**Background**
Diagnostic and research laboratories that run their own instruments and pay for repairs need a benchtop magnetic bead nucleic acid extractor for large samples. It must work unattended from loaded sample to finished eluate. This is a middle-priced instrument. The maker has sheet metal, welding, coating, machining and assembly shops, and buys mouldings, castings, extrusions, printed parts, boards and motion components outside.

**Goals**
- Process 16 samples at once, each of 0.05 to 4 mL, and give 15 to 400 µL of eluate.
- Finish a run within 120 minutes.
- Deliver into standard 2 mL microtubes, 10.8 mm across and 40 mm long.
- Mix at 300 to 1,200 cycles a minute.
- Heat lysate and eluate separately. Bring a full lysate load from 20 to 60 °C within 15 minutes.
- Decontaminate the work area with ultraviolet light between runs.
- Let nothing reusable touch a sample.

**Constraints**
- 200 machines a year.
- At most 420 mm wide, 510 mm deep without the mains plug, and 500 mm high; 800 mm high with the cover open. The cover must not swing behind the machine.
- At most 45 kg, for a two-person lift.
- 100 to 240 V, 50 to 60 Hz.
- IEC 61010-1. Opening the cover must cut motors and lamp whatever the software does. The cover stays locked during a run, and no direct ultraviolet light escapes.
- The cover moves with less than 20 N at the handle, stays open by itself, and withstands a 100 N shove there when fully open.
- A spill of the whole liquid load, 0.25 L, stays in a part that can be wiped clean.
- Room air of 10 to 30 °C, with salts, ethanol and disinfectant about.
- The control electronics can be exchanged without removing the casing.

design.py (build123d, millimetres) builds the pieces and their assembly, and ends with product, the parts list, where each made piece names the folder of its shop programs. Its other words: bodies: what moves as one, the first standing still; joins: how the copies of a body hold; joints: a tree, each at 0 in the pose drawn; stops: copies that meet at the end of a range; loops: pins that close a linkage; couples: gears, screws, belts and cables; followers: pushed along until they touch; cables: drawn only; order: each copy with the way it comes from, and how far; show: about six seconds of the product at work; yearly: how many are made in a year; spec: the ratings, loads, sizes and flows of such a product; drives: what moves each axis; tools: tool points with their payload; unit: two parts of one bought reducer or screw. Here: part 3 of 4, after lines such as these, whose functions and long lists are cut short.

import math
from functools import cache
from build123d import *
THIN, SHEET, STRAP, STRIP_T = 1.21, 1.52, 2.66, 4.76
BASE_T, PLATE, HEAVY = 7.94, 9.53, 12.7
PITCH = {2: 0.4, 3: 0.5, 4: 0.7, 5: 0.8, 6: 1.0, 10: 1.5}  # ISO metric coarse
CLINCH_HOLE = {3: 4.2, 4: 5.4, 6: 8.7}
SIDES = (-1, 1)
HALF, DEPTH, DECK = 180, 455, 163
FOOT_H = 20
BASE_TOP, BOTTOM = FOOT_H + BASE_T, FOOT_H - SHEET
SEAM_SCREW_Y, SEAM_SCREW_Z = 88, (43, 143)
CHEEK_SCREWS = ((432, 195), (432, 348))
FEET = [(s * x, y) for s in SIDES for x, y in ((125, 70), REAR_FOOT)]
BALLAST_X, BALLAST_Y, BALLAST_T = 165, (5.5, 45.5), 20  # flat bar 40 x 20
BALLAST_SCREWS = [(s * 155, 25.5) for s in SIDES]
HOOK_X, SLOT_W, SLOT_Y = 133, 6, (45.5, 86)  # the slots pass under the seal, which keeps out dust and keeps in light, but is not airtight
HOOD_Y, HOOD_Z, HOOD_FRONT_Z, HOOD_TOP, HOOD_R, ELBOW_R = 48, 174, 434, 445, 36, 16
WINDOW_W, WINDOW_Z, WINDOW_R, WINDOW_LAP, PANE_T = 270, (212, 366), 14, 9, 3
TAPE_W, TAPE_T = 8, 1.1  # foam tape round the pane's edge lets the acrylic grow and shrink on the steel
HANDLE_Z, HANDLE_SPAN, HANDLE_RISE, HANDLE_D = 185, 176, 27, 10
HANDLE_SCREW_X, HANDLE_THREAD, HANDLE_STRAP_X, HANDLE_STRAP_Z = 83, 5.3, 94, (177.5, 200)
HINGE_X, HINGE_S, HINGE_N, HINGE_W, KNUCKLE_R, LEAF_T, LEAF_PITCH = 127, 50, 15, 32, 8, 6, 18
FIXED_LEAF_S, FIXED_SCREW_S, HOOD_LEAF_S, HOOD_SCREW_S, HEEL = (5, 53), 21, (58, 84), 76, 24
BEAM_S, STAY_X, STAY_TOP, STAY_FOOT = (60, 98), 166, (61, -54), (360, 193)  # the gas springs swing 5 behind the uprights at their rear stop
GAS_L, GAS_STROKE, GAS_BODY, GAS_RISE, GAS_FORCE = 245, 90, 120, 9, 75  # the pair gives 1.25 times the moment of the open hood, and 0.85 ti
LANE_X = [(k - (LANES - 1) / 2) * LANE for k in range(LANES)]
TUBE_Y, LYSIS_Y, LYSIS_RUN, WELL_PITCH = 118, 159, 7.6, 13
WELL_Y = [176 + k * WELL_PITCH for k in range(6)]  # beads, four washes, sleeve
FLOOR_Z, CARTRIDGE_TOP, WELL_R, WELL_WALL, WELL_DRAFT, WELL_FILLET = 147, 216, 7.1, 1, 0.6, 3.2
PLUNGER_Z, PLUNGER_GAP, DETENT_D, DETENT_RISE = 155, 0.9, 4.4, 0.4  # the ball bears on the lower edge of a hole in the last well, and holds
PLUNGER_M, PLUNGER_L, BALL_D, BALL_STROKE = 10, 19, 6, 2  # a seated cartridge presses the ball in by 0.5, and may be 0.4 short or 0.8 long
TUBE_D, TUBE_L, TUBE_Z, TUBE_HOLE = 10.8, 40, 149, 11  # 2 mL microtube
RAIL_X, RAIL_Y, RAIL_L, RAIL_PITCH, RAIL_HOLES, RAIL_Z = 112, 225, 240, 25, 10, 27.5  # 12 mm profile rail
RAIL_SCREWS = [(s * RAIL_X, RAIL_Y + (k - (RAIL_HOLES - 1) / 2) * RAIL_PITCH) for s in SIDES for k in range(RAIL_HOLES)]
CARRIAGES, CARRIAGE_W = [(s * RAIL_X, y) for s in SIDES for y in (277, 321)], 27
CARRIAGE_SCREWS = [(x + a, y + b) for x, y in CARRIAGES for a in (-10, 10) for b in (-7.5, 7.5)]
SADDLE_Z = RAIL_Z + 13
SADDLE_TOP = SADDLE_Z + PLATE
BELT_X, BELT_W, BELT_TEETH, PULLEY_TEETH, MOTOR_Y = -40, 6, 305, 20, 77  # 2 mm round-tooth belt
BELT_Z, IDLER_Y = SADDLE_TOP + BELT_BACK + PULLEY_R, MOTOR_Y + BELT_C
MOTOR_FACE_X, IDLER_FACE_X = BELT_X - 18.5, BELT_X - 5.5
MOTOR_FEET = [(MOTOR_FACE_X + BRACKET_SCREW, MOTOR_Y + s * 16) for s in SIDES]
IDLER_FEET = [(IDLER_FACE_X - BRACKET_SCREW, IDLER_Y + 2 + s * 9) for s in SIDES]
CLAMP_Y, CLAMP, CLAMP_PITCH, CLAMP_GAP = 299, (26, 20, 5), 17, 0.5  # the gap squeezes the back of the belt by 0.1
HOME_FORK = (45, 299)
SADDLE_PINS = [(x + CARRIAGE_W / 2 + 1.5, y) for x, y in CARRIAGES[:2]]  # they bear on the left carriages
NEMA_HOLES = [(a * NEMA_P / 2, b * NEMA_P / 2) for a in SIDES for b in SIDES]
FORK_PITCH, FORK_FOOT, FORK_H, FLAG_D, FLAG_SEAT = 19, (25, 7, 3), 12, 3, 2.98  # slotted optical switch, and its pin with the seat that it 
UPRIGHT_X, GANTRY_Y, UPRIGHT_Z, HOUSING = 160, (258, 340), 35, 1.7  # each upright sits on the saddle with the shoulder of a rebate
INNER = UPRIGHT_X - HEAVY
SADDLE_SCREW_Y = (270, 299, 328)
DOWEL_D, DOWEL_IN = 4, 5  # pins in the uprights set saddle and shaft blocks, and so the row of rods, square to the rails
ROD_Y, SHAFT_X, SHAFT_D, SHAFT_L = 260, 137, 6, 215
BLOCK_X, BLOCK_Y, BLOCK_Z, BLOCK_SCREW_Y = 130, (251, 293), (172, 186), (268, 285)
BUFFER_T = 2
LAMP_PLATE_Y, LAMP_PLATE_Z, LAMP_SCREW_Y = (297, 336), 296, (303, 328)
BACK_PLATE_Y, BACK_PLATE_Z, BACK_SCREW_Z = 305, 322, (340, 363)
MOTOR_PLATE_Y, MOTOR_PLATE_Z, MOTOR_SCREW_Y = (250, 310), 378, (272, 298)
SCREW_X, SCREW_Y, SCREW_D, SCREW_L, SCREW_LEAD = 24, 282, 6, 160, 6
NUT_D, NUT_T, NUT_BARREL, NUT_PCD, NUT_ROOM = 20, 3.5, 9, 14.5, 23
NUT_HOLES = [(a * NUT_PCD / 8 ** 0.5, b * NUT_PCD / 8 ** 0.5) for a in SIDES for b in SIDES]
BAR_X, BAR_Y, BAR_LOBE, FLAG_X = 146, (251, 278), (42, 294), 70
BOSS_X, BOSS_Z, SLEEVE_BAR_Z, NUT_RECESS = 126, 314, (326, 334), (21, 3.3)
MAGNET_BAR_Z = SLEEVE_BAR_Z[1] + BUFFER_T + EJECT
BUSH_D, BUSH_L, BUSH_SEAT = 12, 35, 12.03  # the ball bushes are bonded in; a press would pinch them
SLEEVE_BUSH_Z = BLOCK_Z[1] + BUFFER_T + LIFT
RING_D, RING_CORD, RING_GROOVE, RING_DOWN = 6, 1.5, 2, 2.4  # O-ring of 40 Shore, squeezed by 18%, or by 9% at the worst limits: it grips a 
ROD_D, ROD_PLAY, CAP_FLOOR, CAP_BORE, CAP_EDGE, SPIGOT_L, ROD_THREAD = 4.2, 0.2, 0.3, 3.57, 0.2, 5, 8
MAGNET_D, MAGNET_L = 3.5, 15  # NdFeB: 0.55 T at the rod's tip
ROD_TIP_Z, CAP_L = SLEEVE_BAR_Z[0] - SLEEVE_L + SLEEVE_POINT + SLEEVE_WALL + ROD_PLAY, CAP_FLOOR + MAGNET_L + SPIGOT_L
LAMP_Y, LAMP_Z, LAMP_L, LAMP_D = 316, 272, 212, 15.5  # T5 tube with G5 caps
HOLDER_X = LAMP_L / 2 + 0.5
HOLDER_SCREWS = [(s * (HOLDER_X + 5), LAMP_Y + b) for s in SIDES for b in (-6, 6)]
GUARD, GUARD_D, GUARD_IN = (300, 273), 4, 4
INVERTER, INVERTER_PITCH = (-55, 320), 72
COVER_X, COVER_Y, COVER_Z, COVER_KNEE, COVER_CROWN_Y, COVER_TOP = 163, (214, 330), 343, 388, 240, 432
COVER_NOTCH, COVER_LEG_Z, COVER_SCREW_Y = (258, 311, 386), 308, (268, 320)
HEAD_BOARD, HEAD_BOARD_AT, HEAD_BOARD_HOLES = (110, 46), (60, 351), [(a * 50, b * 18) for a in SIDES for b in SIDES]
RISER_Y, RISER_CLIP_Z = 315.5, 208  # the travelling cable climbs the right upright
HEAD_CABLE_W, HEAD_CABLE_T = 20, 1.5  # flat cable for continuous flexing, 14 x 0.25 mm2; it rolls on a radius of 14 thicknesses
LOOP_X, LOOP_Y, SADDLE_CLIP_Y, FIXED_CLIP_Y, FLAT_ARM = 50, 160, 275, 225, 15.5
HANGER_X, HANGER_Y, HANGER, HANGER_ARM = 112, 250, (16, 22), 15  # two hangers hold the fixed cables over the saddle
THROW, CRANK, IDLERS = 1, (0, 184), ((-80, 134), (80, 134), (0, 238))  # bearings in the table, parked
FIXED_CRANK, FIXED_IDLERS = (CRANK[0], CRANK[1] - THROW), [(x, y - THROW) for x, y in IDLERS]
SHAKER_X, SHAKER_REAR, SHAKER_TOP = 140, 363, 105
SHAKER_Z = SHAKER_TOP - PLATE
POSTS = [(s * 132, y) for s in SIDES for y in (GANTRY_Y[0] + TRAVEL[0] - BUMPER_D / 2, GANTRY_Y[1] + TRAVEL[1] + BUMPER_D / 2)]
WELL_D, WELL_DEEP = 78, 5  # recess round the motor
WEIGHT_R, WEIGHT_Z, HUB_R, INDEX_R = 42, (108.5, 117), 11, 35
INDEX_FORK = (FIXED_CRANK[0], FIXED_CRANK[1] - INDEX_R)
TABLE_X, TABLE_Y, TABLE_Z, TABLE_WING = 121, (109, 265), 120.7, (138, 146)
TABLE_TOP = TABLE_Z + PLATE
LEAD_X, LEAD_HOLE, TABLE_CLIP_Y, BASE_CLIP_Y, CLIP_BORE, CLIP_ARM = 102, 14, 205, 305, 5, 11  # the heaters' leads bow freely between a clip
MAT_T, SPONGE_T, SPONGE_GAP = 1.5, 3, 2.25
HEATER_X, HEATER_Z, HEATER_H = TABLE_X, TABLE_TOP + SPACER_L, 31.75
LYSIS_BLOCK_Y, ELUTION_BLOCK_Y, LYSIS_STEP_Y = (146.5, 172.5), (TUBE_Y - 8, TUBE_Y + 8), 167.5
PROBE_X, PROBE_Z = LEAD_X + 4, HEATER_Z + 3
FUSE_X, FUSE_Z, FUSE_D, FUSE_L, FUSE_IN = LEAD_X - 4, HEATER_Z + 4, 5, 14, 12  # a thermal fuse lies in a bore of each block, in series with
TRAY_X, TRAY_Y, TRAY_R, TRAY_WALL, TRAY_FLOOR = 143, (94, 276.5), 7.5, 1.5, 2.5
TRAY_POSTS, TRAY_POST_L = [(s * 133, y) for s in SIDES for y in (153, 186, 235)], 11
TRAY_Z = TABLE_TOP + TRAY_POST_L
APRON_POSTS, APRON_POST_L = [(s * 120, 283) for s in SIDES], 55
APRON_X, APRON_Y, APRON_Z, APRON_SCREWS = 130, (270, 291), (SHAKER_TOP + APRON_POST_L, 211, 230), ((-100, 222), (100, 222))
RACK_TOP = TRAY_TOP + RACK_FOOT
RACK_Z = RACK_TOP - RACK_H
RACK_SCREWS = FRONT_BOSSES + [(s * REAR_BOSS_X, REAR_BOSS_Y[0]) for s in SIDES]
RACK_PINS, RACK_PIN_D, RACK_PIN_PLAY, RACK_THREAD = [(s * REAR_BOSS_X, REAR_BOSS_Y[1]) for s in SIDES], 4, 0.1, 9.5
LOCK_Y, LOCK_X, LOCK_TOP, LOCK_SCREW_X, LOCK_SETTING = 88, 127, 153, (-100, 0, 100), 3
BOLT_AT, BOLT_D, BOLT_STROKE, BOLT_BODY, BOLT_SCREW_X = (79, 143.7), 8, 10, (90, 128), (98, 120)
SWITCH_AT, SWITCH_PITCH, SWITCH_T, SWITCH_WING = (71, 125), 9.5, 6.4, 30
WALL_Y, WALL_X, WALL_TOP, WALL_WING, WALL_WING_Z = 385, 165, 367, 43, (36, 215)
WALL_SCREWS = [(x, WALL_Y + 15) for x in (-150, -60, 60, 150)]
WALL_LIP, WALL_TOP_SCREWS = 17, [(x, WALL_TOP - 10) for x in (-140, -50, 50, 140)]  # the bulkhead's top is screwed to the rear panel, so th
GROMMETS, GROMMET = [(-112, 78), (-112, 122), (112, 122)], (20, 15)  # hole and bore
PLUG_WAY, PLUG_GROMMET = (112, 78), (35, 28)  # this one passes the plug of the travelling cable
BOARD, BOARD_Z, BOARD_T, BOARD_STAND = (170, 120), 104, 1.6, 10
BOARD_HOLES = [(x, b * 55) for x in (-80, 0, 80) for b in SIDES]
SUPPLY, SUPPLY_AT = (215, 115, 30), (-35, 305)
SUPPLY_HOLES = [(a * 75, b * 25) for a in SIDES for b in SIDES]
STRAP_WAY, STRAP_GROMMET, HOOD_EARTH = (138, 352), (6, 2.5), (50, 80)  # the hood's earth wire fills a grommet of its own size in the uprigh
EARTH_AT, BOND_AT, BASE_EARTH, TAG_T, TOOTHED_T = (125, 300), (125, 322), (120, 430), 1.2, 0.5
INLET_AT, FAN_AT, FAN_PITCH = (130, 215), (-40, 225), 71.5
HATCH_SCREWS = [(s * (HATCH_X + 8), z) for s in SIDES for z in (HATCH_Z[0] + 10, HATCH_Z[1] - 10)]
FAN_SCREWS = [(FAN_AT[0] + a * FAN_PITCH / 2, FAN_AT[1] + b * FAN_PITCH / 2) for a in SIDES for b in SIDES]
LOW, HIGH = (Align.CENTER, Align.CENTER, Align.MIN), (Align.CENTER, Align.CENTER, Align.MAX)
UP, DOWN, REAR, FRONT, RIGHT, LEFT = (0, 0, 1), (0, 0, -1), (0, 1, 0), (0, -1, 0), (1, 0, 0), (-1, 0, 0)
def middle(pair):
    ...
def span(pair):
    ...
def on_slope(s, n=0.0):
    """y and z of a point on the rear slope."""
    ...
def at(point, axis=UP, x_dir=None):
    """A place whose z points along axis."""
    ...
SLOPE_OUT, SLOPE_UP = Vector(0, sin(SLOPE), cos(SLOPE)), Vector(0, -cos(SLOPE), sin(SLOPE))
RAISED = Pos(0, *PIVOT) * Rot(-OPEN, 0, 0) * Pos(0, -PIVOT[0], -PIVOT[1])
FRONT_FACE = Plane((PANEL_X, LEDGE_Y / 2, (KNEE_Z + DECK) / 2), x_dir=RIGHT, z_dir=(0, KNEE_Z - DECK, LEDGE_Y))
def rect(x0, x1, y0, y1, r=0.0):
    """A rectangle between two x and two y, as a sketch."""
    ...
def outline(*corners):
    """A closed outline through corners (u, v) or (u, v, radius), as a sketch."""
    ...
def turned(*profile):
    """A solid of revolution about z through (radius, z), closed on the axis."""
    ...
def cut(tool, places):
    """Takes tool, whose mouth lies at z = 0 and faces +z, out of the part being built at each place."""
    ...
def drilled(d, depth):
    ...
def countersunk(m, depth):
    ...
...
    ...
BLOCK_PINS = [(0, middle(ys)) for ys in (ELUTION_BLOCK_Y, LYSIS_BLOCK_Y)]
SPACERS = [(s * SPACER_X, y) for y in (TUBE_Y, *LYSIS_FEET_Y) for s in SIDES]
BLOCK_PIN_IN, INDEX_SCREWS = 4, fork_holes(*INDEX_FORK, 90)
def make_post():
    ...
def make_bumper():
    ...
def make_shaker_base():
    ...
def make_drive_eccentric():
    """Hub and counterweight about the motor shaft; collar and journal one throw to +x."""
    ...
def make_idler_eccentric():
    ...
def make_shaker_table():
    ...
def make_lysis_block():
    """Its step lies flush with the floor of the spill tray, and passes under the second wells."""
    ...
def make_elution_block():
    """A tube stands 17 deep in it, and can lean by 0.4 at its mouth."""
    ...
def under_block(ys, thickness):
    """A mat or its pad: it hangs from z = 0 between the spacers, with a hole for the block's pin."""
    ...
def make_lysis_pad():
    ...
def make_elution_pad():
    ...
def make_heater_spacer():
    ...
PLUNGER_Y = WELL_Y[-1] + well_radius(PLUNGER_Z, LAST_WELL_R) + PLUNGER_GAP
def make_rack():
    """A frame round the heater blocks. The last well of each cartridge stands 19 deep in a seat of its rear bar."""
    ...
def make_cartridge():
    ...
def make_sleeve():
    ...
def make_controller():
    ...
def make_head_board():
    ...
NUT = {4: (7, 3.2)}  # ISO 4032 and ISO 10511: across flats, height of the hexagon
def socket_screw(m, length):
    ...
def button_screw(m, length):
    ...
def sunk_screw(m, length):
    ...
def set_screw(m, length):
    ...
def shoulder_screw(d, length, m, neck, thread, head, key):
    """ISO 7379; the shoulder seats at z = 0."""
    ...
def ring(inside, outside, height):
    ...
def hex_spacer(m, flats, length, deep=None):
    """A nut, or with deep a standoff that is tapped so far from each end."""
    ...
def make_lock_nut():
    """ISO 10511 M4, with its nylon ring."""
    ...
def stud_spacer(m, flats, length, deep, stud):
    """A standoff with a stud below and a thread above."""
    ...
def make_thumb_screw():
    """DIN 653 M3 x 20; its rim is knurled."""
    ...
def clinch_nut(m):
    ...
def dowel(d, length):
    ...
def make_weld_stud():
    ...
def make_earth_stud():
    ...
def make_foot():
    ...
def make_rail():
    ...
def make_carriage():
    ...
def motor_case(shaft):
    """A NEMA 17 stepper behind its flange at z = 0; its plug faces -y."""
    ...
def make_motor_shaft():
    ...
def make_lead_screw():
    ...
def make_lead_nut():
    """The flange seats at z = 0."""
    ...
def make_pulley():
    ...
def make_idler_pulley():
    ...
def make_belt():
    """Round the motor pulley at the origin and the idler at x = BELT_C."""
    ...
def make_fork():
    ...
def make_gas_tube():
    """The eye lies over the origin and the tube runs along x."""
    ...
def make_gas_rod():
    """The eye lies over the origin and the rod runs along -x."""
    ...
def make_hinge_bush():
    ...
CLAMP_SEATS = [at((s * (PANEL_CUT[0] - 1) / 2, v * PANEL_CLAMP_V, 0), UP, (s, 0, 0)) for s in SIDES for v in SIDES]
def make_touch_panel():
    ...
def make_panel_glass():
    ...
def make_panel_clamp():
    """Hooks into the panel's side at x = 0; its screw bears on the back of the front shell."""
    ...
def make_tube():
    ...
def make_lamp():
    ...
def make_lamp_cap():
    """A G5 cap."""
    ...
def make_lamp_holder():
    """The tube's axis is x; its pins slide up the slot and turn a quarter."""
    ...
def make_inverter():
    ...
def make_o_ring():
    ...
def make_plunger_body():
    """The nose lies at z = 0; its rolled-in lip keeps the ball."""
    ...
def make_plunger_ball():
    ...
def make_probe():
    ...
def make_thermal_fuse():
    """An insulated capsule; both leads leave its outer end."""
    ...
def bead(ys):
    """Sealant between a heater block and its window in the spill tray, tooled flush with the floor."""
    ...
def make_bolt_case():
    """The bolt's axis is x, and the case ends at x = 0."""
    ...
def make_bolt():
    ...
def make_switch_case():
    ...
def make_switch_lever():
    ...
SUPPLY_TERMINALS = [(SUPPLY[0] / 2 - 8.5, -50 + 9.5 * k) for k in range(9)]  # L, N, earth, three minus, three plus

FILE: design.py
def make_supply():
    length, width, height = SUPPLY
    with BuildPart() as part:
        extrude(rect(-length / 2, length / 2 - 17, -width / 2, width / 2), amount=height)
        Box(length, width, 1.5, align=LOW)
        extrude(rect(length / 2 - 17, length / 2 - 2, -55.5, 31.5), amount=17)
        with Locations(*[(x, y, 17) for x, y in SUPPLY_TERMINALS]):
            Cylinder(3.3, 2.5, align=LOW)
        with BuildSketch(Plane.XY.offset(height)):
            with Locations((26, 0)):
                with GridLocations(12, 1, 9, 1):
                    Rectangle(5, 90)
            with Locations((-70, 0)):
                Circle(29)
                Circle(12, mode=Mode.SUBTRACT)
        extrude(amount=-2, mode=Mode.SUBTRACT)
        cut(drilled(4, 4), [at((x, y, 0), DOWN) for x, y in SUPPLY_HOLES])
    return part.part


def make_inlet():
    """IEC 60320 C14 with fuse drawer and rocker; the flange seats at z = 0."""
    with BuildPart() as part:
        extrude(outline((-15.5, -25.7, 2), (15.5, -25.7, 2), (25.5, 0, 20), (15.5, 25.7, 2), (-15.5, 25.7, 2), (-25.5, 0, 20)), amount=3)
        extrude(rect(-13.55, 13.55, -23.55, 23.55, 2.3), amount=-24)
        extrude(Plane.XY.offset(3) * outline((-12.3, -21.8), (12.3, -21.8), (12.3, -10.2), (7.3, -5.2), (-7.3, -5.2), (-12.3, -10.2)), amount=-16.5, mode=Mode.SUBTRACT)
        with Locations((-7, -15.5, -14), (7, -15.5, -14), (0, -11.5, -14)):
            Box(2, 4, 15.5, align=LOW)
        with Locations((0, -11.5, -24), (-4, 14, -24), (4, 14, -24)):
            Box(0.8, 4.8, 8, align=HIGH)
        extrude(Plane.XY.offset(3) * rect(-11.5, 11.5, -3.2, 3.8), amount=0.6)
        extrude(Plane.XZ.offset(-14) * outline((-8.8, 3), (8.8, 3), (8.8, 6.5), (0, 4.2), (-8.8, 4)), amount=6.3, both=True)
        cut(countersunk(3, 3), [(s * 20, 0, 3) for s in SIDES])
    return part.part


def make_fan():
    with BuildPart() as part:
        with BuildSketch(Plane.XY, Plane.XY.offset(21)):
            RectangleRounded(80, 80, 3.5)
        extrude(amount=4)
        Cylinder(39.8, 25, align=LOW)
        with BuildSketch():  # ribbed corners
            with PolarLocations(FAN_PITCH / 2 ** 0.5 - 7, 4, 45):
                SlotCenterToCenter(14, 8)
        extrude(amount=25)
        Hole(38.2)
        Cylinder(17.5, 24.5, align=LOW)
        with PolarLocations(28, 4):
            Box(22, 4, 3, align=LOW)
        with Locations((0, 0, 14)):
            with PolarLocations(26.5, 7):
                Box(20, 24, 1.2, rotation=(40, 0, 0))
        cut(drilled(4.3, 25), [(a * FAN_PITCH / 2, b * FAN_PITCH / 2, 25) for a in SIDES for b in SIDES])
    return part.part


def grommet_ring(hole, inside):
    r = hole / 2
    with BuildPart() as part:
        add(turned((r, -SHEET - 2), (r + 1.5, -SHEET), (r, -SHEET), (r, 0), (r + 2.5, 0), (r + 2.5, 2, 0.8)))
        Hole(inside / 2)
    return part.part


def make_clip():
    """A P-clip: the leads run along y, and the screw stands at +x."""
    r = CLIP_BORE / 2
    with BuildPart() as part:
        with BuildSketch(Plane.XZ):
            add(rect(0, CLIP_ARM + 5, 0, 2.4))
            with Locations((0, r + 1.2)):
                Circle(r + 1.2)
                Circle(r, mode=Mode.SUBTRACT)
        extrude(amount=5, both=True)
        cut(drilled(4.4, 2.4), [(CLIP_ARM, 0, 2.4)])
    return part.part


def make_flat_clamp():
    """It is laid over the flat cable, which runs along y; the screw stands at +x."""
    half = HEAD_CABLE_W / 2
    with BuildPart() as part:
        with BuildSketch(Plane.XZ):
            add(outline((-half - 2, 0), (FLAT_ARM + 5, 0), (FLAT_ARM + 5, 2.4), (half + 1.5, 2.4), (half + 1, HEAD_CABLE_T + 2), (-half - 2, HEAD_CABLE_T + 2, 1.5)))
            add(rect(-half, half, 0, HEAD_CABLE_T), mode=Mode.SUBTRACT)
        extrude(amount=7, both=True)
        cut(drilled(4.4, 2.4), [(FLAT_ARM, 0, 2.4)])
    return part.part


def make_hanger():
    """A wire saddle: the cables run along y, and the screw stands at +x."""
    width, height = HANGER
    with BuildPart() as part:
        with BuildSketch(Plane.XZ):
            add(rect(-width / 2 - 2, width / 2 + 2, 0, height + 4.4, 1.5))
            add(rect(0, HANGER_ARM + 5, 0, 2.4))
            add(rect(-width / 2, width / 2, 2.4, height + 2.4, 1), mode=Mode.SUBTRACT)
            add(rect(-0.4, 0.4, height, height + 5), mode=Mode.SUBTRACT)
        extrude(amount=5, both=True)
        cut(drilled(4.4, 2.4), [(HANGER_ARM, 0, 2.4)])
    return part.part


def make_earth_tag():
    with BuildPart() as part:
        with BuildSketch():
            Circle(4.5)
            add(rect(0, 10, -2.5, 2.5))
            pierce(4.3, [(0, 0)])
        extrude(amount=TAG_T)
        with Locations(at((8, 0, 2.5), RIGHT)):
            Cylinder(2.4, 9, align=LOW)
    return part.part


# ---------------------------------------------------------------- Places


def on_top(points, z):
    return [Pos(x, y, z) for x, y in points]


def under(points, z):
    return [at((x, y, z), DOWN) for x, y in points]


def on_sides(x, points, way=1):
    """Places at (y, z) on the left and then on the right, facing outward, or with way -1 inward."""
    return [at((s * x, y, z), (s * way, 0, 0)) for s in SIDES for y, z in points]


def on_wall(points, y, way):
    return [at((x, y, z), way, RIGHT) for x, z in points]


def raised(places):
    return [RAISED * p for p in places]


ON_SLOPE = at((0, *on_slope(0)), SLOPE_OUT, LEFT)
HINGES = [at((s * HINGE_X + HINGE_W / 2, *on_slope(0)), LEFT, SLOPE_UP) for s in SIDES]
STAY_EYE = (RAISED * Pos(0, *on_slope(*STAY_TOP))).position
STAY_WAY = (Vector(0, *STAY_FOOT) - STAY_EYE).normalized()
STAY_TOPS, STAY_FEET = ([at((s * STAY_X, y, z), (-s, 0, 0), STAY_WAY) for s in SIDES] for y, z in ((STAY_EYE.Y, STAY_EYE.Z), STAY_FOOT))
TRAVEL_MOTOR = at((MOTOR_FACE_X, MOTOR_Y, BELT_Z), RIGHT, DOWN)
PULLEY = TRAVEL_MOTOR * Pos(0, 0, 7)
IDLER = at((IDLER_FACE_X, IDLER_Y, BELT_Z), RIGHT, UP)
LIFT_MOTORS = [at((s * SCREW_X, SCREW_Y, MOTOR_PLATE_Z + PLATE), DOWN, RIGHT) for s in SIDES]
NUTS = [Pos(-SCREW_X, SCREW_Y, SLEEVE_BAR_Z[1]), Pos(SCREW_X, SCREW_Y, MAGNET_BAR_Z + HEAVY)]
PLATE_FRONT, PLATE_REAR, LAMP_PLATE_TOP = BACK_PLATE_Y - PLATE / 2, BACK_PLATE_Y + PLATE / 2, LAMP_PLATE_Z + PLATE / 2
PARKED = Rot(0, 0, 90)  # the throws point to the rear
FORKS = [Pos(*HOME_FORK, BASE_TOP), Pos(*INDEX_FORK, SHAKER_Z - FORK_FOOT[2]) * PARKED, *on_wall(LIFT_FORKS, PLATE_FRONT, FRONT)]
FORK_SCREWS = [*on_top(fork_holes(*HOME_FORK), BASE_TOP + FORK_FOOT[2]), *under(INDEX_SCREWS, SHAKER_Z - FORK_FOOT[2]),
               *on_wall([p for fork in LIFT_FORKS for p in fork_holes(*fork)], PLATE_FRONT - FORK_FOOT[2], FRONT)]
FLAT_CLAMPS = [at((LOOP_X, FIXED_CLIP_Y, SHAKER_Z), DOWN, RIGHT), at((LOOP_X, SADDLE_CLIP_Y, SADDLE_TOP), UP, LEFT), at((INNER, RISER_Y, RISER_CLIP_Z), LEFT, REAR)]
CLIPS = [at((s * LEAD_X, TABLE_CLIP_Y, TABLE_Z), DOWN, (s, 0, 0)) for s in SIDES] + [at((s * LEAD_X, BASE_CLIP_Y, SHAKER_TOP), UP, (-s, 0, 0)) for s in SIDES]
PROBES = [at((s * PROBE_X, ys[1], PROBE_Z), REAR) for s, ys in zip(SIDES, (LYSIS_BLOCK_Y, ELUTION_BLOCK_Y))]
FUSES = [at((s * FUSE_X, ys[1], FUSE_Z), REAR) for s, ys in zip(SIDES, (LYSIS_BLOCK_Y, ELUTION_BLOCK_Y))]
BALL_Y = PLUNGER_Y - PLUNGER_GAP + math.sqrt(BALL_D ** 2 - (DETENT_D - 2 * DETENT_RISE) ** 2) / 2
IDLER_BEARINGS = on_top(FIXED_IDLERS, SHAKER_TOP - 7) + on_top(IDLERS, TABLE_Z)
IDLER_WASHERS = under(FIXED_IDLERS, SHAKER_TOP - 7) + on_top(IDLERS, TABLE_Z + 7)
BOLTS = [at((s * BOLT_BODY[1], *BOLT_AT), UP, (s, 0, 0)) for s in SIDES]
SWITCHES = [at((s * HOOK_X - SWITCH_T / 2, *SWITCH_AT), RIGHT, REAR) for s in SIDES]
WALL_REAR = WALL_Y + SHEET
CONTROLLER = at((0, WALL_Y + BOARD_STAND, BOARD_Z), REAR, LEFT)
JUNCTION = at((HEAD_BOARD_AT[0], PLATE_REAR + 6, HEAD_BOARD_AT[1]), REAR, LEFT)

POWER = at((SUPPLY_AT[0], WALL_REAR, SUPPLY_AT[1]), REAR, RIGHT)
INLET = at((INLET_AT[0], DEPTH, INLET_AT[1]), REAR, RIGHT)
EARTH, BOND = (at((x, WALL_REAR, z), REAR, DOWN) for x, z in (EARTH_AT, BOND_AT))
HOOD_STUD = RAISED * at((HOOD_EARTH[0], *on_slope(HOOD_EARTH[1], -THIN - STRAP)), -SLOPE_OUT, RIGHT)
REAR_STUD = at((EARTH_AT[0], DEPTH - SHEET, EARTH_AT[1]), FRONT, DOWN)
# Each earth tag lies on a toothed washer, under a nut of its own, or a screw on the base plate; the one that comes from the inlet goes on first
LOWER_TAGS = [stud * Pos(0, 0, TOOTHED_T) * Rot(0, 0, a) for stud, a in ((REAR_STUD, 60), (EARTH, 0), (BOND, 45))]
UPPER_TAGS = [stud * Pos(0, 0, 2 * TOOTHED_T + TAG_T + NUT[4][1]) * Rot(0, 0, a) for stud, a in ((REAR_STUD, 0), (EARTH, -60), (BOND, -90))]
HOOD_TAG, BASE_TAG = HOOD_STUD * Pos(0, 0, TOOTHED_T), Pos(*BASE_EARTH, BASE_TOP + TOOTHED_T)
TAGS = [*LOWER_TAGS, *UPPER_TAGS, HOOD_TAG, BASE_TAG]
HANGERS = [at((s * HANGER_X, HANGER_Y, SHAKER_Z), DOWN, (s, 0, 0)) for s in SIDES]
LEAF_SCREWS = [(x, FIXED_SCREW_S) for x in HINGE_SCREW_X]
HOOK_SEATS = raised(on_wall(HOOK_STUD_AT, HOOD_Y + THIN, REAR))

if __name__ == "__main__":
    foot, rail, carriage, fork, clip, post, bumper, buffer = make_foot(), make_rail(), make_carriage(), make_fork(), make_clip(), make_post(), make_bumper(), make_buffer()
    idler, spacer, probe, block, holder, lamp_cap = make_idler_eccentric(), make_heater_spacer(), make_probe(), make_shaft_block(), make_lamp_holder(), make_lamp_cap()
    stem, cap, cartridge, sleeve, tube, grommet, tag = make_rod_stem(), make_rod_cap(), make_cartridge(), make_sleeve(), make_tube(), grommet_ring(*GROMMET), make_earth_tag()
    shaft, lead_screw, lead_nut, pillar, bolt_case, bolt = make_motor_shaft(), make_lead_screw(), make_lead_nut(), stud_spacer(3, 5.5, 6, 5, 6), make_bolt_case(), make_bolt()
    end_plate, strip, hook, fixed_leaf, hood_leaf, bush = make_end_plate(), make_seam_strip(), make_hook(), make_fixed_leaf(), make_hood_leaf(), make_hinge_bush()
    gas_tube, gas_rod, stay_bush, weld_stud, panel_clamp = make_gas_tube(), make_gas_rod(), make_stay_bush(), make_weld_stud(), make_panel_clamp()
    nut, hanger, pin, guide, magnet = make_lock_nut(), make_hanger(), shoulder_screw(6, 16, 5, 2.4, 9.5, 10, 3), dowel(SHAFT_D, SHAFT_L), turned((MAGNET_D / 2, 0), (MAGNET_D / 2, MAGNET_L))
    nose, o_ring, plunger, ball, flat_clamp, switch, lever = make_sleeve_nose(), make_o_ring(), make_plunger_body(), make_plunger_ball(), make_flat_clamp(), make_switch_case(), make_switch_lever()
    fuse, tray_post, thumb_screw = make_thermal_fuse(), stud_spacer(4, 7, TRAY_POST_L, 7, 8), make_thumb_screw()
    assembly = Compound(children=[
        Pos(0, 0, FOOT_H) * make_base_plate(),  # Base plate-1
        *[p * foot for p in on_top(FEET, FOOT_H)],  # Foot
        *[p * socket_screw(6, 12) for p in under(FEET, FOOT_H - 5.6)],  # Foot screw
        Pos(0, 0, BASE_TOP) * make_ballast(),  # Ballast-1
        *[p * button_screw(4, 25) for p in on_top(BALLAST_SCREWS, BASE_TOP + BALLAST_T)],  # Ballast screw
        *[Pos(s * RAIL_X, RAIL_Y, RAIL_Z) * rail for s in SIDES],  # Rail
        *[p * socket_screw(3, 10) for p in on_top(RAIL_SCREWS, RAIL_Z + 3.5)],  # Rail screw
        *[p * carriage for p in on_top(CARRIAGES, RAIL_Z)],  # Carriage
        *[p * fork for p in FORKS],  # Fork
        *[p * socket_screw(3, 8) for p in FORK_SCREWS],  # Fork screw
        Pos(0, 0, SADDLE_Z) * make_saddle(),  # Saddle-1
        Pos(*HOME_FORK, SADDLE_TOP - 16) * dowel(FLAG_D, 16),  # Travel flag-1
        *[p * dowel(FLAG_D, 16) for p in on_top(SADDLE_PINS, SADDLE_TOP - 16)],  # Saddle pin
        *[p * socket_screw(3, 8) for p in on_top(CARRIAGE_SCREWS, SADDLE_TOP - 4.5)],  # Carriage screw
        Pos(MOTOR_FACE_X, MOTOR_Y, BASE_TOP) * make_motor_bracket(),  # Motor bracket-1
        TRAVEL_MOTOR * motor_case(5),  # Travel motor-1
        TRAVEL_MOTOR * shaft,  # Travel motor shaft-1
        *[TRAVEL_MOTOR * p * socket_screw(3, 6) for p in on_top(NEMA_HOLES, STRAP)],  # Travel motor screw
        PULLEY * make_pulley(),  # Pulley-1
        PULLEY * at((8, 0, 3.5), RIGHT) * set_screw(3, 6),  # Pulley set screw-1
        Pos(IDLER_FACE_X, IDLER_Y, BASE_TOP) * make_idler_bracket(),  # Idler bracket-1
        IDLER * ring(5.3, 10, 1),  # Idler washer-1
        IDLER * Pos(0, 0, 1.05) * Rot(0, 0, 180 / PULLEY_TEETH) * make_idler_pulley(),  # Idler pulley-1
        IDLER * shoulder_screw(5, 10, 4, 2, 8, 9, 2.5),  # Idler pin-1
        IDLER * at((0, 0, -STRAP), DOWN) * nut,  # Idler nut-1
        *[p * socket_screw(4, 10) for p in on_top(MOTOR_FEET + IDLER_FEET, BASE_TOP + STRAP)],  # Bracket screw
        at((BELT_X - BELT_W / 2, MOTOR_Y, BELT_Z), RIGHT, REAR) * make_belt(),  # Belt-1
        Pos(BELT_X, CLAMP_Y, SADDLE_TOP) * make_belt_clamp(),  # Belt clamp-1
        *[p * socket_screw(3, 10) for p in on_top(CLAMP_SCREWS, SADDLE_TOP + CLAMP[2])],  # Belt clamp screw
        *[p * flat_clamp for p in FLAT_CLAMPS],  # Flat cable clamp
        *[p * clip for p in CLIPS],  # Cable clip
        *[p * hanger for p in HANGERS],  # Cable hanger
        *[p * Pos(arm, 0, 2.4) * button_screw(4, 8) for places, arm in ((FLAT_CLAMPS[:2], FLAT_ARM), (HANGERS, HANGER_ARM), (CLIPS, CLIP_ARM)) for p in places],  # Clip screw
        FLAT_CLAMPS[2] * Pos(FLAT_ARM, 0, 2.4) * hex_spacer(4, *NUT[4]),  # Clip nut-1
        *[p * post for p in on_top(POSTS, BASE_TOP)],  # Post
        *[p * bumper for p in on_top(POSTS, BASE_TOP)],  # Bumper
        *[p * socket_screw(6, 16) for p in under(POSTS, FOOT_H)],  # Post foot screw
        *[p * socket_screw(6, 20) for p in on_top(POSTS, SHAKER_TOP)],  # Post head screw

        Pos(0, 0, SHAKER_Z) * make_shaker_base(),  # Shaker base-1
        Pos(*FIXED_CRANK, SHAKER_Z) * Rot(0, 0, 180) * motor_case(5),  # Shaker motor-1
        Pos(*FIXED_CRANK, SHAKER_Z) * PARKED * shaft,  # Shaker motor shaft-1
        *[p * socket_screw(3, 8) for p in on_top(about(FIXED_CRANK, NEMA_HOLES), SHAKER_TOP - WELL_DEEP)],  # Shaker motor screw
        Pos(*FIXED_CRANK, WEIGHT_Z[0]) * PARKED * make_drive_eccentric(),  # Drive eccentric-1
        Pos(*INDEX_FORK, WEIGHT_Z[1] - 16) * dowel(FLAG_D, 16),  # Index pin-1
        at((FIXED_CRANK[0], FIXED_CRANK[1] + 10, middle(WEIGHT_Z)), REAR) * set_screw(4, 8),  # Eccentric set screw-1
        Pos(*CRANK, TABLE_Z) * ring(12, 15.8, 6),  # Crank bearing inner-1
        Pos(*CRANK, TABLE_Z) * ring(15.9, 24, 6),  # Crank bearing outer-1
        *[p * PARKED * idler for p in on_top(FIXED_IDLERS, SHAKER_TOP)],  # Idler eccentric
        *[p * ring(8, 12.5, 7) for p in IDLER_BEARINGS],  # Idler bearing inner
        *[p * ring(12.6, 22, 7) for p in IDLER_BEARINGS],  # Idler bearing outer
        *[p * ring(4.3, 12, 1) for p in IDLER_WASHERS],  # Journal washer
        *[p * Pos(0, 0, 1) * button_screw(4, 8) for p in IDLER_WASHERS],  # Journal screw
        Pos(0, 0, TABLE_Z) * make_shaker_table(),  # Shaker table-1
        *[p * spacer for p in on_top(SPACERS, TABLE_TOP)],  # Heater spacer
        *[p * dowel(FLAG_D, 16) for p in on_top(BLOCK_PINS, HEATER_Z + BLOCK_PIN_IN - 16)],  # Block pin
        Pos(0, 0, HEATER_Z) * make_lysis_block(),  # Lysis block-1
        Pos(0, 0, HEATER_Z) * make_elution_block(),  # Elution block-1
        Pos(0, 0, HEATER_Z) * under_block(LYSIS_BLOCK_Y, MAT_T),  # Lysis heater-1
        Pos(0, 0, HEATER_Z) * under_block(ELUTION_BLOCK_Y, MAT_T),  # Elution heater-1
        Pos(0, 0, HEATER_Z - MAT_T) * make_lysis_pad(),  # Lysis pad-1
        Pos(0, 0, HEATER_Z - MAT_T) * make_elution_pad(),  # Elution pad-1
        *[p * probe for p in PROBES],  # Probe
        *[p * fuse for p in FUSES],  # Thermal fuse
        *[p * socket_screw(3, 20) for p in under(SPACERS, TABLE_Z)],  # Block screw
        *[p * dowel(RACK_PIN_D, 40) for p in on_top(RACK_PINS, TABLE_Z)],  # Rack pin
        *[p * tray_post for p in on_top(TRAY_POSTS, TABLE_TOP)],  # Tray standoff
        Pos(0, 0, TRAY_Z) * make_spill_tray(),  # Spill tray-1
        *[p * ring(4.3, 9, 0.8) for p in on_top(TRAY_POSTS, TRAY_Z + TRAY_FLOOR)],  # Sealing washer
        *[p * button_screw(4, 8) for p in on_top(TRAY_POSTS, TRAY_Z + TRAY_FLOOR + 0.8)],  # Tray screw
        Pos(0, 0, TRAY_Z) * bead(LYSIS_BLOCK_Y),  # Lysis bead-1
        Pos(0, 0, TRAY_Z) * bead(ELUTION_BLOCK_Y),  # Elution bead-1
        Pos(0, 0, RACK_Z) * make_rack(),  # Rack-1
        *[p * thumb_screw for p in on_top(RACK_SCREWS, RACK_TOP)],  # Rack screw
        *[at((x, PLUNGER_Y, PLUNGER_Z), FRONT) * plunger for x in LANE_X],  # Plunger
        *[Pos(x, BALL_Y, PLUNGER_Z) * ball for x in LANE_X],  # Plunger ball
        *[p * hex_spacer(4, 7, APRON_POST_L, 10) for p in on_top(APRON_POSTS, SHAKER_TOP)],  # Apron standoff
        *[p * socket_screw(4, 16) for p in under(APRON_POSTS, SHAKER_Z)],  # Apron standoff screw
        make_apron(),  # Apron-1
        *[p * button_screw(4, 8) for p in on_top(APRON_POSTS, APRON_Z[0] + THIN)],  # Apron foot screw
        make_lock_plate(),  # Lock plate-1
        *[p * socket_screw(4, 10) for p in on_wall([(x, SHAKER_Z + PLATE / 2) for x in LOCK_SCREW_X], LOCK_Y, FRONT)],  # Lock plate screw
        *[p * bolt_case for p in BOLTS],  # Lock solenoid
        *[p * Rot(0, 90, 0) * bolt for p in BOLTS],  # Lock bolt
        *[p * sunk_screw(3, 6) for p in on_wall(SOLENOID_SCREWS, LOCK_Y + STRAP, REAR)],  # Solenoid screw
        *[p * switch for p in SWITCHES],  # Hood switch
        *[p * lever for p in SWITCHES],  # Hood switch lever
        *[p * socket_screw(2, 10) for p in on_sides(HOOK_X + SWITCH_T / 2, [(SWITCH_AT[0] + b * SWITCH_PITCH / 2, SWITCH_AT[1]) for b in SIDES])],  # Switch screw

        Pos(-INNER, 0, 0) * make_left_upright(),  # Left upright-1
        Pos(INNER, 0, 0) * make_right_upright(),  # Right upright-1
        *[at((s * (x - DOWEL_IN), y, z), (s, 0, 0)) * dowel(DOWEL_D, 2 * DOWEL_IN) for s in SIDES for x, (y, z) in ((INNER + HOUSING, SADDLE_DOWEL), (INNER, BLOCK_DOWEL))],  # Upright pin
        *[p * button_screw(5, 20) for p in on_sides(UPRIGHT_X, [(y, SADDLE_Z + PLATE / 2) for y in SADDLE_SCREW_Y])],  # Saddle screw
        *[p * button_screw(4, 20) for p in on_sides(UPRIGHT_X, UPRIGHT_SCREWS) + [at((UPRIGHT_X, *RISER_CLIP), RIGHT)]],  # Upright screw
        *[at((x, y, middle(BLOCK_Z)), (0, 0, s), (s, 0, 0)) * block for s, (x, y) in zip(SIDES, SHAFTS)],  # Shaft block
        *[p * guide for p in on_top(SHAFTS, BLOCK_Z[0])],  # Guide shaft
        *[at((x, y - SHAFT_D / 2 - 6, z), FRONT) * set_screw(3, 6) for z in (middle(BLOCK_Z), MOTOR_PLATE_Z + PLATE / 2) for x, y in SHAFTS],  # Shaft set screw
        *[p * buffer for z in (BLOCK_Z[1], SLEEVE_BAR_Z[1], MOTOR_PLATE_Z - BUFFER_T) for p in on_top(SHAFTS, z)],  # Buffer
        at((0, *GUARD), RIGHT) * make_guard_bar(),  # Guard bar-1
        Pos(0, 0, LAMP_PLATE_TOP - PLATE) * make_lamp_plate(),  # Lamp plate-1
        *[at((s * HOLDER_X, LAMP_Y, LAMP_Z), UP, (s, 0, 0)) * holder for s in SIDES],  # Lamp holder
        *[p * socket_screw(3, 16) for p in on_top(HOLDER_SCREWS, LAMP_PLATE_TOP)],  # Holder screw
        at((0, LAMP_Y, LAMP_Z), RIGHT) * make_lamp(),  # UV lamp-1
        *[at((s * LAMP_L / 2, LAMP_Y, LAMP_Z), (s, 0, 0), REAR) * lamp_cap for s in SIDES],  # UV lamp cap
        Pos(*INVERTER, LAMP_PLATE_TOP) * make_inverter(),  # Inverter-1
        *[Pos(INVERTER[0] + s * INVERTER_PITCH / 2, INVERTER[1], LAMP_PLATE_TOP + 2) * socket_screw(3, 8) for s in SIDES],  # Inverter screw
        Pos(0, BACK_PLATE_Y, 0) * make_back_plate(),  # Back plate-1
        *[JUNCTION * p * pillar for p in on_top(HEAD_BOARD_HOLES, -6)],  # Board pillar
        JUNCTION * make_head_board(),  # Head board-1
        *[JUNCTION * p * socket_screw(3, 6) for p in on_top(HEAD_BOARD_HOLES, BOARD_T)],  # Head board screw
        Pos(0, 0, MOTOR_PLATE_Z) * make_motor_plate(),  # Motor plate-1
        *[p * sunk_screw(4, 20) for p in on_sides(UPRIGHT_X, [(y, MOTOR_PLATE_Z + PLATE / 2) for y in MOTOR_SCREW_Y])],  # Motor plate screw
        *[p * motor_case(SCREW_D) for p in LIFT_MOTORS],  # Lift motor
        *[p * lead_screw for p in LIFT_MOTORS],  # Lead screw
        *[m * p * socket_screw(3, 10) for m in LIFT_MOTORS for p in on_top(NEMA_HOLES, PLATE - 3.5)],  # Lift motor screw
        *[p * lead_nut for p in NUTS],  # Lead nut
        *[p * ring(SHAFT_D + 0.04, BUSH_D, BUSH_L) for z in (SLEEVE_BUSH_Z, MAGNET_BAR_Z) for p in on_top(SHAFTS, z)],  # Ball bush
        *[at((x, BAR_Y[1] - 6, z), REAR) * dowel(FLAG_D, 24) for x, z in LIFT_FORKS],  # Lift flag
        Pos(0, 0, BOSS_Z) * make_sleeve_bar(),  # Sleeve bar-1
        *[NUTS[0] * p * socket_screw(3, 8) for p in under(NUT_HOLES, NUT_RECESS[1] - span(SLEEVE_BAR_Z))],  # Sleeve nut screw
        *[Pos(x, ROD_Y, SLEEVE_BAR_Z[0]) * nose for x in LANE_X],  # Sleeve nose
        *[Pos(x, ROD_Y, SLEEVE_BAR_Z[0] - RING_DOWN) * o_ring for x in LANE_X],  # Nose O-ring
        Pos(0, 0, MAGNET_BAR_Z) * make_magnet_bar(),  # Magnet bar-1
        *[NUTS[1] * p * socket_screw(3, 16) for p in under(NUT_HOLES, -HEAVY)],  # Magnet nut screw
        *[Pos(x, ROD_Y, ROD_TIP_Z + CAP_L) * stem for x in LANE_X],  # Rod stem
        *[Pos(x, ROD_Y, ROD_TIP_Z + CAP_FLOOR) * magnet for x in LANE_X],  # Magnet
        *[Pos(x, ROD_Y, ROD_TIP_Z) * cap for x in LANE_X],  # Rod cap
        make_head_cover(),  # Head cover-1
        *[Pos(s * (INNER + HEAVY / 2), y, COVER_TOP) * button_screw(4, 8) for s in SIDES for y in COVER_SCREW_Y],  # Cover screw

        make_bulkhead(),  # Bulkhead-1
        *[p * clinch_nut(4) for p in on_top(WALL_SCREWS, BASE_TOP + SHEET) + on_wall(APRON_SCREWS, WALL_REAR, REAR) + on_wall(WALL_TOP_SCREWS, DEPTH - 2 * SHEET, FRONT)],  # Bulkhead nut
        *[p * button_screw(4, 12) for p in under(WALL_SCREWS, FOOT_H)],  # Bulkhead screw
        *[p * button_screw(4, 6) for p in on_wall(APRON_SCREWS, WALL_Y - THIN, FRONT)],  # Apron screw
        *[p * grommet for p in on_wall(GROMMETS, WALL_Y, FRONT)],  # Grommet
        on_wall([STRAP_WAY], WALL_Y, FRONT)[0] * grommet_ring(*STRAP_GROMMET),  # Small grommet-1
        on_wall([PLUG_WAY], WALL_Y, FRONT)[0] * grommet_ring(*PLUG_GROMMET),  # Large grommet-1
        *[CONTROLLER * p * ring(3, CLINCH_HOLE[3], BOARD_STAND) for p in on_top(BOARD_HOLES, -BOARD_STAND)],  # Controller standoff
        CONTROLLER * make_controller(),  # Controller-1
        *[CONTROLLER * p * socket_screw(3, 6) for p in on_top(BOARD_HOLES, BOARD_T)],  # Controller screw
        POWER * make_supply(),  # Power supply-1
        *[POWER * p * button_screw(4, 5) for p in under(SUPPLY_HOLES, -SHEET)],  # Supply screw
        *[p * Pos(0, 0, -t) * make_earth_stud() for p, t in ((REAR_STUD, SHEET), (EARTH, SHEET), (BOND, SHEET), (HOOD_STUD, STRAP))],  # Earth stud
        *[p * Pos(0, 0, -TOOTHED_T) * ring(4.3, 8, TOOTHED_T) for p in TAGS],  # Toothed washer
        *[p * tag for p in TAGS],  # Earth tag
        *[p * Pos(0, 0, TAG_T) * hex_spacer(4, *NUT[4]) for p in LOWER_TAGS],  # Lower earth nut
        *[p * Pos(0, 0, TAG_T) * nut for p in (*UPPER_TAGS, HOOD_TAG)],  # Earth nut
        BASE_TAG * Pos(0, 0, TAG_T) * button_screw(4, 8),  # Earth screw-1
        make_rear_panel(),  # Rear panel-1
        *[p * button_screw(4, 6) for p in on_wall(WALL_TOP_SCREWS, DEPTH, REAR)],  # Bulkhead top screw
        *[p * clinch_nut(4) for p in on_sides(STRAP_X, CHEEK_SCREWS[:1], -1) + on_sides(STRAP_X - STRAP, CHEEK_SCREWS[1:], -1)],  # Cheek nut
        at((FAN_AT[0], DEPTH - SHEET, FAN_AT[1]), FRONT, RIGHT) * make_fan(),  # Fan-1
        *[p * button_screw(4, 35) for p in on_wall(FAN_SCREWS, DEPTH, REAR)],  # Fan screw
        *[p * nut for p in on_wall(FAN_SCREWS, DEPTH - SHEET - 25, FRONT)],  # Fan nut
        *[p * clinch_nut(4) for p in on_wall(HATCH_SCREWS, DEPTH - SHEET, FRONT)],  # Rear cover nut
        Pos(0, DEPTH, 0) * make_rear_cover(),  # Rear cover-1
        *[p * button_screw(4, 6) for p in on_wall(HATCH_SCREWS, DEPTH + SHEET, REAR)],  # Rear cover screw
        INLET * make_inlet(),  # Mains inlet-1
        *[INLET * at((s * 20, 0, -SHEET), DOWN) * clinch_nut(3) for s in SIDES],  # Inlet nut
        *[INLET * Pos(s * 20, 0, 3) * sunk_screw(3, 8) for s in SIDES],  # Inlet screw
        ON_SLOPE * make_hinge_strap(),  # Hinge strap-1
        *[ON_SLOPE * p * clinch_nut(4) for p in under(LEAF_SCREWS, -SHEET - STRAP)],  # Fixed leaf nut
        make_hinge_box(),  # Hinge box-1
        *[p * fixed_leaf for p in HINGES],  # Fixed leaf
        *[ON_SLOPE * p * sunk_screw(4, 16) for p in on_top(LEAF_SCREWS, LEAF_T)],  # Fixed leaf screw
        make_left_side(),  # Left side-1
        make_right_side(),  # Right side-1
        make_left_cheek(),  # Left cheek-1
        make_right_cheek(),  # Right cheek-1
        *[Pos(s * (HALF - SHEET - STRIP_T / 2), 0, 0) * strip for s in SIDES],  # Seam strip
        *[p * button_screw(4, 8) for p in on_sides(HALF, CHEEK_SCREWS)],  # Cheek screw
        make_front_shell(),  # Front shell-1
        *[Pos(s * (HALF - SHEET / 2), 0, 0) * end_plate for s in SIDES],  # End plate
        *[p * button_screw(4, 6) for p in on_sides(HALF, [(SEAM_SCREW_Y, z) for z in SEAM_SCREW_Z])],  # Seam screw
        *[p * button_screw(4, 8) for p in under(BOTTOM_SCREWS, BOTTOM)],  # Bottom screw
        FRONT_FACE.location * make_touch_panel(),  # Touch panel-1
        FRONT_FACE.location * make_panel_glass(),  # Touch panel glass-1
        *[FRONT_FACE.location * p * panel_clamp for p in CLAMP_SEATS],  # Panel clamp
        *[FRONT_FACE.location * p * at((5, 0, -SHEET - 20), DOWN) * socket_screw(3, 20) for p in CLAMP_SEATS],  # Panel clamp screw

        RAISED * make_hood_wrap(),  # Hood wrap-1
        RAISED * make_left_hood_side(),  # Left hood side-1
        RAISED * make_right_hood_side(),  # Right hood side-1
        RAISED * ON_SLOPE * make_hinge_beam(),  # Hinge beam-1

        RAISED * at((0, HOOD_Y + THIN, middle(WINDOW_Z)), REAR, RIGHT) * make_window_tape(),  # Window tape-1
        RAISED * at((0, HOOD_Y + THIN + TAPE_T, middle(WINDOW_Z)), REAR, RIGHT) * make_window(),  # Window-1
        RAISED * at((0, HOOD_Y, HANDLE_Z), FRONT, RIGHT) * make_handle(),  # Handle-1
        RAISED * Pos(0, HOOD_Y + THIN, 0) * make_handle_strap(),  # Handle strap-1
        *[RAISED * at((s * HANDLE_SCREW_X, HOOD_Y + THIN + STRAP, HANDLE_Z), REAR) * button_screw(4, 8) for s in SIDES],  # Handle screw
        *[p * weld_stud for p in HOOK_SEATS],  # Weld stud
        *[RAISED * Pos(s * HOOK_X, 0, 0) * hook for s in SIDES],  # Hook
        *[p * Pos(0, 0, STRAP) * ring(4.3, 9, 0.8) for p in HOOK_SEATS],  # Hook washer
        *[p * Pos(0, 0, STRAP + 0.8) * nut for p in HOOK_SEATS],  # Hook nut
        RAISED * make_seal(),  # Seal-1
        *[p * hood_leaf for p in raised(HINGES)],  # Hood leaf
        *[RAISED * ON_SLOPE * p * button_screw(4, 10) for p in under([(x, HOOD_SCREW_S) for x in HINGE_SCREW_X], -THIN - STRAP)],  # Hood leaf screw
        *[p * at((HINGE_S, HINGE_N, z), way) * bush for p in raised(HINGES) for z, way in ((HINGE_W / 2 + 2.1, DOWN), (HINGE_W - 2.1, UP))],  # Hinge bush
        *[p * Pos(HINGE_S, HINGE_N, HINGE_W / 2) * pin for p in HINGES],  # Hinge pin
        *[p * at((0, 0, -t), DOWN) * clinch_nut(6) for places, t in ((STAY_TOPS, STRAP), (STAY_FEET, SHEET)) for p in places],  # Stay nut
        *[p * stay_bush for p in STAY_TOPS + STAY_FEET],  # Stay bush
        *[p * Pos(0, 0, STAY_BUSH_L) * socket_screw(6, 20) for p in STAY_TOPS + STAY_FEET],  # Stay screw
        *[p * gas_tube for p in STAY_TOPS],  # Gas spring tube
        *[p * gas_rod for p in STAY_FEET],  # Gas spring rod

        *[Pos(x, 0, CARTRIDGE_TOP) * cartridge for x in LANE_X],  # Cartridge
        *[Pos(x, WELL_Y[-1], FLOOR_Z) * sleeve for x in LANE_X],  # Sleeve
        *[Pos(x, TUBE_Y, TUBE_Z) * tube for x in LANE_X],  # Elution tube
    ])


# ---------------------------------------------------------------- Product

STEEL, STAINLESS, ALUMINIUM = "steel DC01", "stainless steel 304", "aluminium 6061-T6"
GREY, DARK_GREY, BLUE, BLACK = "#5f666c paint", "#2b2d31 paint", "#24508c paint", "black paint"
ANODISED, MILKY, SILICONE = "#17181b anodised aluminium", "#dde4ea plastic", "#b5482a plastic"
MADE = {
    (STEEL, GREY): ["Front shell", "End plate", "Left side", "Right side", "Left cheek", "Right cheek", "Seam strip", "Rear panel", "Hinge strap", "Hinge box", "Rear cover", "Head cover"],
    (STEEL, BLUE): ["Hood wrap", "Left hood side", "Right hood side", "Hinge beam", "Handle strap"],
    (STEEL, BLACK): ["Bulkhead"],
    (STEEL, DARK_GREY): ["Apron"],
    (STEEL, "zinc steel"): ["Lock plate", "Motor bracket", "Idler bracket"],
    ("mild steel S235", "blackened steel"): ["Base plate", "Ballast"],
    ("free-cutting steel 11SMnPb30", "blackened steel"): ["Post", "Drive eccentric", "Idler eccentric"],
    (STAINLESS, "stainless steel"): ["Handle", "Hook", "Guard bar"],
    ("stainless steel 316", "stainless steel"): ["Rod cap", "Sleeve nose"],
    ("stainless steel 430", "stainless steel"): ["Rod stem"],
    (ALUMINIUM, ANODISED): ["Saddle", "Left upright", "Right upright", "Shaft block", "Lamp plate", "Back plate", "Motor plate", "Sleeve bar", "Magnet bar", "Shaker base", "Shaker table", "Spill tray", "Fixed leaf", "Hood leaf"],
    (ALUMINIUM, "aluminium"): ["Belt clamp", "Lysis block", "Elution block"],
    (ALUMINIUM, "#74787d anodised aluminium"): ["Rack"],
    ("brass C360", "nickel"): ["Stay bush"],
    ("acrylic", "#222226 plastic"): ["Window"],
    ("rubber NBR", "black rubber"): ["Bumper", "Buffer"],
    ("silicone", SILICONE): ["Lysis pad", "Elution pad"],  # sponge sheet
    ("phenolic laminate", "brown plastic"): ["Heater spacer"],
    ("PP", MILKY): ["Cartridge", "Sleeve"],
    ("FR4", "green"): ["Controller", "Head board"],
}
# Set screws, hinge pins, rod stems, plungers, the clip nut and the screws of shaker and head, but for the rack's thumb screws, go in with threadlocker; the joins name only their threads
STANDARD = {
    "ISO4762 M2x10": ["Switch screw"],
    "ISO4762 M3x6": ["Travel motor screw", "Head board screw", "Controller screw"],
    "ISO4762 M3x8": ["Fork screw", "Carriage screw", "Inverter screw", "Shaker motor screw", "Sleeve nut screw"],
    "ISO4762 M3x10": ["Rail screw", "Belt clamp screw", "Lift motor screw"],
    "ISO4762 M3x16": ["Holder screw", "Magnet nut screw"],
    "ISO4762 M3x20": ["Block screw", "Panel clamp screw"],
    "ISO4762 M4x10": ["Bracket screw", "Lock plate screw"],
    "ISO4762 M4x16": ["Apron standoff screw"],
    "ISO4762 M6x12": ["Foot screw"],
    "ISO4762 M6x16": ["Post foot screw"],
    "ISO4762 M6x20": ["Post head screw", "Stay screw"],
    "ISO7380 M4x5": ["Supply screw"],
    "ISO7380 M4x6": ["Apron screw", "Bulkhead top screw", "Seam screw", "Rear cover screw"],
    "ISO7380 M4x8": ["Clip screw", "Journal screw", "Tray screw", "Apron foot screw", "Cheek screw", "Cover screw", "Bottom screw", "Handle screw", "Earth screw"],
    "ISO7380 M4x10": ["Hood leaf screw"],
    "ISO7380 M4x12": ["Bulkhead screw"],
    "ISO7380 M4x20": ["Upright screw"],
    "ISO7380 M4x25": ["Ballast screw"],
    "ISO7380 M4x35": ["Fan screw"],
    "ISO7380 M5x20": ["Saddle screw"],
    "ISO10642 M3x6": ["Solenoid screw"],
    "ISO10642 M3x8": ["Inlet screw"],
    "ISO10642 M4x16": ["Fixed leaf screw"],
    "ISO10642 M4x20": ["Motor plate screw"],
    "ISO4026 M3x6": ["Pulley set screw", "Shaft set screw"],
    "ISO4026 M4x8": ["Eccentric set screw"],
    "ISO4032 M4": ["Clip nut", "Lower earth nut"],
    "ISO10511 M4": ["Idler nut", "Earth nut", "Fan nut", "Hook nut"],
    "ISO7089 M4": ["Hook washer"],
    "ISO7089 M5": ["Idler washer"],
    "NYLON M4": ["Sealing washer"],
    "ISO2338 3x16": ["Travel flag", "Index pin", "Saddle pin", "Block pin"],
    "ISO2338 4x10": ["Upright pin"],
    "ISO2338 4x40": ["Rack pin"],
    "ISO2338 3x24": ["Lift flag"],
    "CLINCH M3": ["Inlet nut"],
    "CLINCH M4": ["Bulkhead nut", "Cheek nut", "Rear cover nut", "Fixed leaf nut"],
    "CLINCH M6": ["Stay nut"],
    "STANDOFF M3x10": ["Controller standoff"],
    "STUD M4x16": ["Earth stud"],
    "BEARING 608": ["Idler bearing inner", "Idler bearing outer"],
    "BEARING 6901": ["Crank bearing inner", "Crank bearing outer"],
    "MAGNET 3.5x15": ["Magnet"],
}


def thread(m, a, b, male=False):
    return {"male": male, "d": m, "pitch": PITCH[m], "from": list(a), "to": list(b)}


def holes(m, points, z0, z1):
    return [thread(m, (x, y, z0), (x, y, z1)) for x, y in points]


def unit(name, material, finish, grams, threads=(), **more):
    return {"bought": name, "material": material, "finish": finish, "grams": grams, **({"threads": list(threads)} if threads else {}), **more}


STEPPER, SCREW_STEPPER = "NEMA stepper motor 17, 42 x 40, D shaft 5, 0.42 N m, 1.7 A", "lead screw stepper motor 17 x 40, Tr6 x 6, 160 long, 0.42 N m, 1.7 A"
GAS_SPRING = f"gas spring 6/15, stroke {GAS_STROKE}, length {GAS_L}, {GAS_FORCE} N, with eyes"
SOLENOID, MICROSWITCH = "push solenoid bolt 24 V, 8 W, stroke 10, with return spring, for continuous duty", "sealed lever microswitch 20 x 10, IP67, 250 V 5 A"
PLUNGER = f"ball plunger M{PLUNGER_M} x {PLUNGER_L}, slot, stainless, ball {BALL_D}, stroke {BALL_STROKE}, light spring 8 to 15 N"
SEALANT = "bead of neutral-cure RTV silicone sealant for 200 C"
LAMP, TOUCH_PANEL = "UV-C tube T5, G5 caps, 6 W, 212 long", "touch panel 4.3 inch, 128 x 102, 24 V 5 W, RS-232"
MOTOR_THREADS = holes(3, NEMA_HOLES, 0, -4.5)
PLANNED = {"Rod stem": {"threads": [thread(3, (0, 0, STEM_L + 1.3), (0, 0, STEM_L + ROD_THREAD), True)]}, "Magnet bar": {"threads": holes(3, [(x, ROD_Y) for x in LANE_X], 0, HEAVY)}}
BRIGHT = {"material": STAINLESS, "finish": "stainless steel"}
UNITS = {
    "Foot": unit("rubber foot 38 x 20 with steel washer, for M6", "rubber", "black rubber", 22),
    "Rail": unit("profile rail miniature 12, 240 long", "bearing steel", "ground steel", 156),
    "Carriage": unit("ball carriage for profile rail miniature 12, 2.84 kN", "bearing steel", "ground steel", 34, holes(3, [(a * 10, b * 7.5) for a in SIDES for b in SIDES], 13, 9.5)),
    "Fork": unit("slotted optical sensor 5 V, gap 5, with lead", "PC", "black plastic", 3),
    "Travel motor": unit(STEPPER, "laminated steel", "black paint", 266, MOTOR_THREADS),
    "Travel motor shaft": unit(STEPPER, "steel", "steel", 9),
    "Shaker motor": unit(STEPPER, "laminated steel", "black paint", 266, MOTOR_THREADS),
    "Shaker motor shaft": unit(STEPPER, "steel", "steel", 9),
    "Lift motor": unit(SCREW_STEPPER, "laminated steel", "black paint", 265, MOTOR_THREADS),
    "Lead screw": unit(SCREW_STEPPER, STAINLESS, "rolled steel", 40),
    "Lead nut": unit(SCREW_STEPPER, "brass", "brass", 11, holes(3, NUT_HOLES, 0, NUT_T)),
    "Pulley": unit("timing pulley round-tooth 2 mm, 20 teeth, bore 5", "aluminium", "aluminium", 6, [thread(3, (8, 0, 3.5), (2.5, 0, 3.5))]),
    "Idler pulley": unit("toothed idler pulley 2 mm, 20 teeth, with ball bearings, bore 5", "aluminium", "aluminium", 5),
    "Idler pin": unit("shoulder screw 5 x 10, M4", "alloy steel", "blackened steel", 4, [thread(4, (0, 0, -2), (0, 0, -8), True)]),
    "Belt": unit(f"timing belt round-tooth 2 mm, 6 wide, endless, {2 * BELT_TEETH} long, {BELT_TEETH} teeth", "rubber", "black rubber", 4.5, flexible=True),
    "Cable clip": unit("nylon P-clip 5 mm, 10 wide, M4, black", "PA6", "black plastic", 1),
    "Flat cable clamp": unit("nylon clamp for a flat cable 20 x 1.5, for an M4 screw", "PA6", "black plastic", 1.2),
    "Plunger": unit(PLUNGER, "stainless steel 303", "stainless steel", 7.5, [thread(PLUNGER_M, (0, 0, -PLUNGER_L), (0, 0, 0), True)]),
    "Plunger ball": unit(PLUNGER, "hardened stainless steel", "stainless steel", 0.9),
    "Nose O-ring": {"bought": f"ORING {RING_D}x{RING_CORD}", "material": "silicone", "finish": "#d8dade plastic"},
    "Cable hanger": unit("nylon wire saddle 16 x 22, for an M4 screw", "PA6", "black plastic", 2.5),
    "Journal washer": unit("large washer M4, 4.3 x 12 x 1", "zinc steel", "zinc steel", 0.8),
    "Lysis heater": unit("silicone heating mat 24 V 100 W, 1.5 thick, self-adhesive", "silicone", SILICONE, 13),
    "Elution heater": unit("silicone heating mat 24 V 50 W, 1.5 thick, self-adhesive", "silicone", SILICONE, 8),
    "Thermal fuse": unit("thermal fuse 133 C, 10 A, in an insulated capsule 5 x 14 with leads", "ceramic", "white plastic", 1.5),
    "Lysis bead": unit(f"{SEALANT}, 550 long", "silicone", "black rubber", 3.6),
    "Elution bead": unit(f"{SEALANT}, 530 long", "silicone", "black rubber", 3.5),
    "Probe": unit("screw-in NTC temperature sensor 100k, M3", "brass", "brass", 2, [thread(3, (0, 0, 0), (0, 0, -6), True)]),
    "Rack screw": unit("flat knurled thumb screw DIN 653 M3 x 20", "stainless steel 303", "blackened steel", 3.2, [thread(3, (0, 0, -2), (0, 0, -20), True)]),
    "Tray standoff": unit("brass hexagon spacer M4 x 11, with a stud", "brass", "nickel", 4, [thread(4, (0, 0, TRAY_POST_L), (0, 0, TRAY_POST_L - 7)), thread(4, (0, 0, 0), (0, 0, -8), True)]),
    "Apron standoff": unit("brass hexagon spacer M4 x 55, tapped at both ends", "brass", "nickel", 17, holes(4, [(0, 0)], 0, 10) + holes(4, [(0, 0)], APRON_POST_L, APRON_POST_L - 10)),
    "Board pillar": unit("brass hexagon spacer M3 x 6, with a stud", "brass", "nickel", 1.4, [thread(3, (0, 0, 6), (0, 0, 1)), thread(3, (0, 0, 0), (0, 0, -6), True)]),
    "Lock solenoid": unit(SOLENOID, "zinc steel", "zinc steel", 60, [thread(3, (x - BOLT_BODY[1], s * 9, 0), (x - BOLT_BODY[1], s * 5.3, 0)) for x in BOLT_SCREW_X for s in SIDES]),
    "Lock bolt": unit(SOLENOID, "nickel-plated steel", "steel", 14),
    "Hood switch": unit(MICROSWITCH, "pbt", "black plastic", 1.6),
    "Hood switch lever": unit(MICROSWITCH, "stainless steel 301", "stainless steel", 0.15),
    "Guide shaft": unit("hardened and ground linear shaft 6 h6 x 215", "bearing steel", "chrome", 48),
    "Ball bush": unit("linear ball bush 6 x 12 x 35, long, with wipers", "bearing steel", "steel", 16),
    "Lamp holder": unit("twist-lock holder for a G5 tube cap", "PC", "black plastic", 5, holes(3, [(5, -6), (5, 6)], LAMP_PLATE_TOP - PLATE - LAMP_Z, LAMP_PLATE_TOP - PLATE - LAMP_Z - 8)),
    "UV lamp": unit(LAMP, "glass", "clear", 16),
    "UV lamp cap": unit(LAMP, "aluminium", "aluminium", 2),
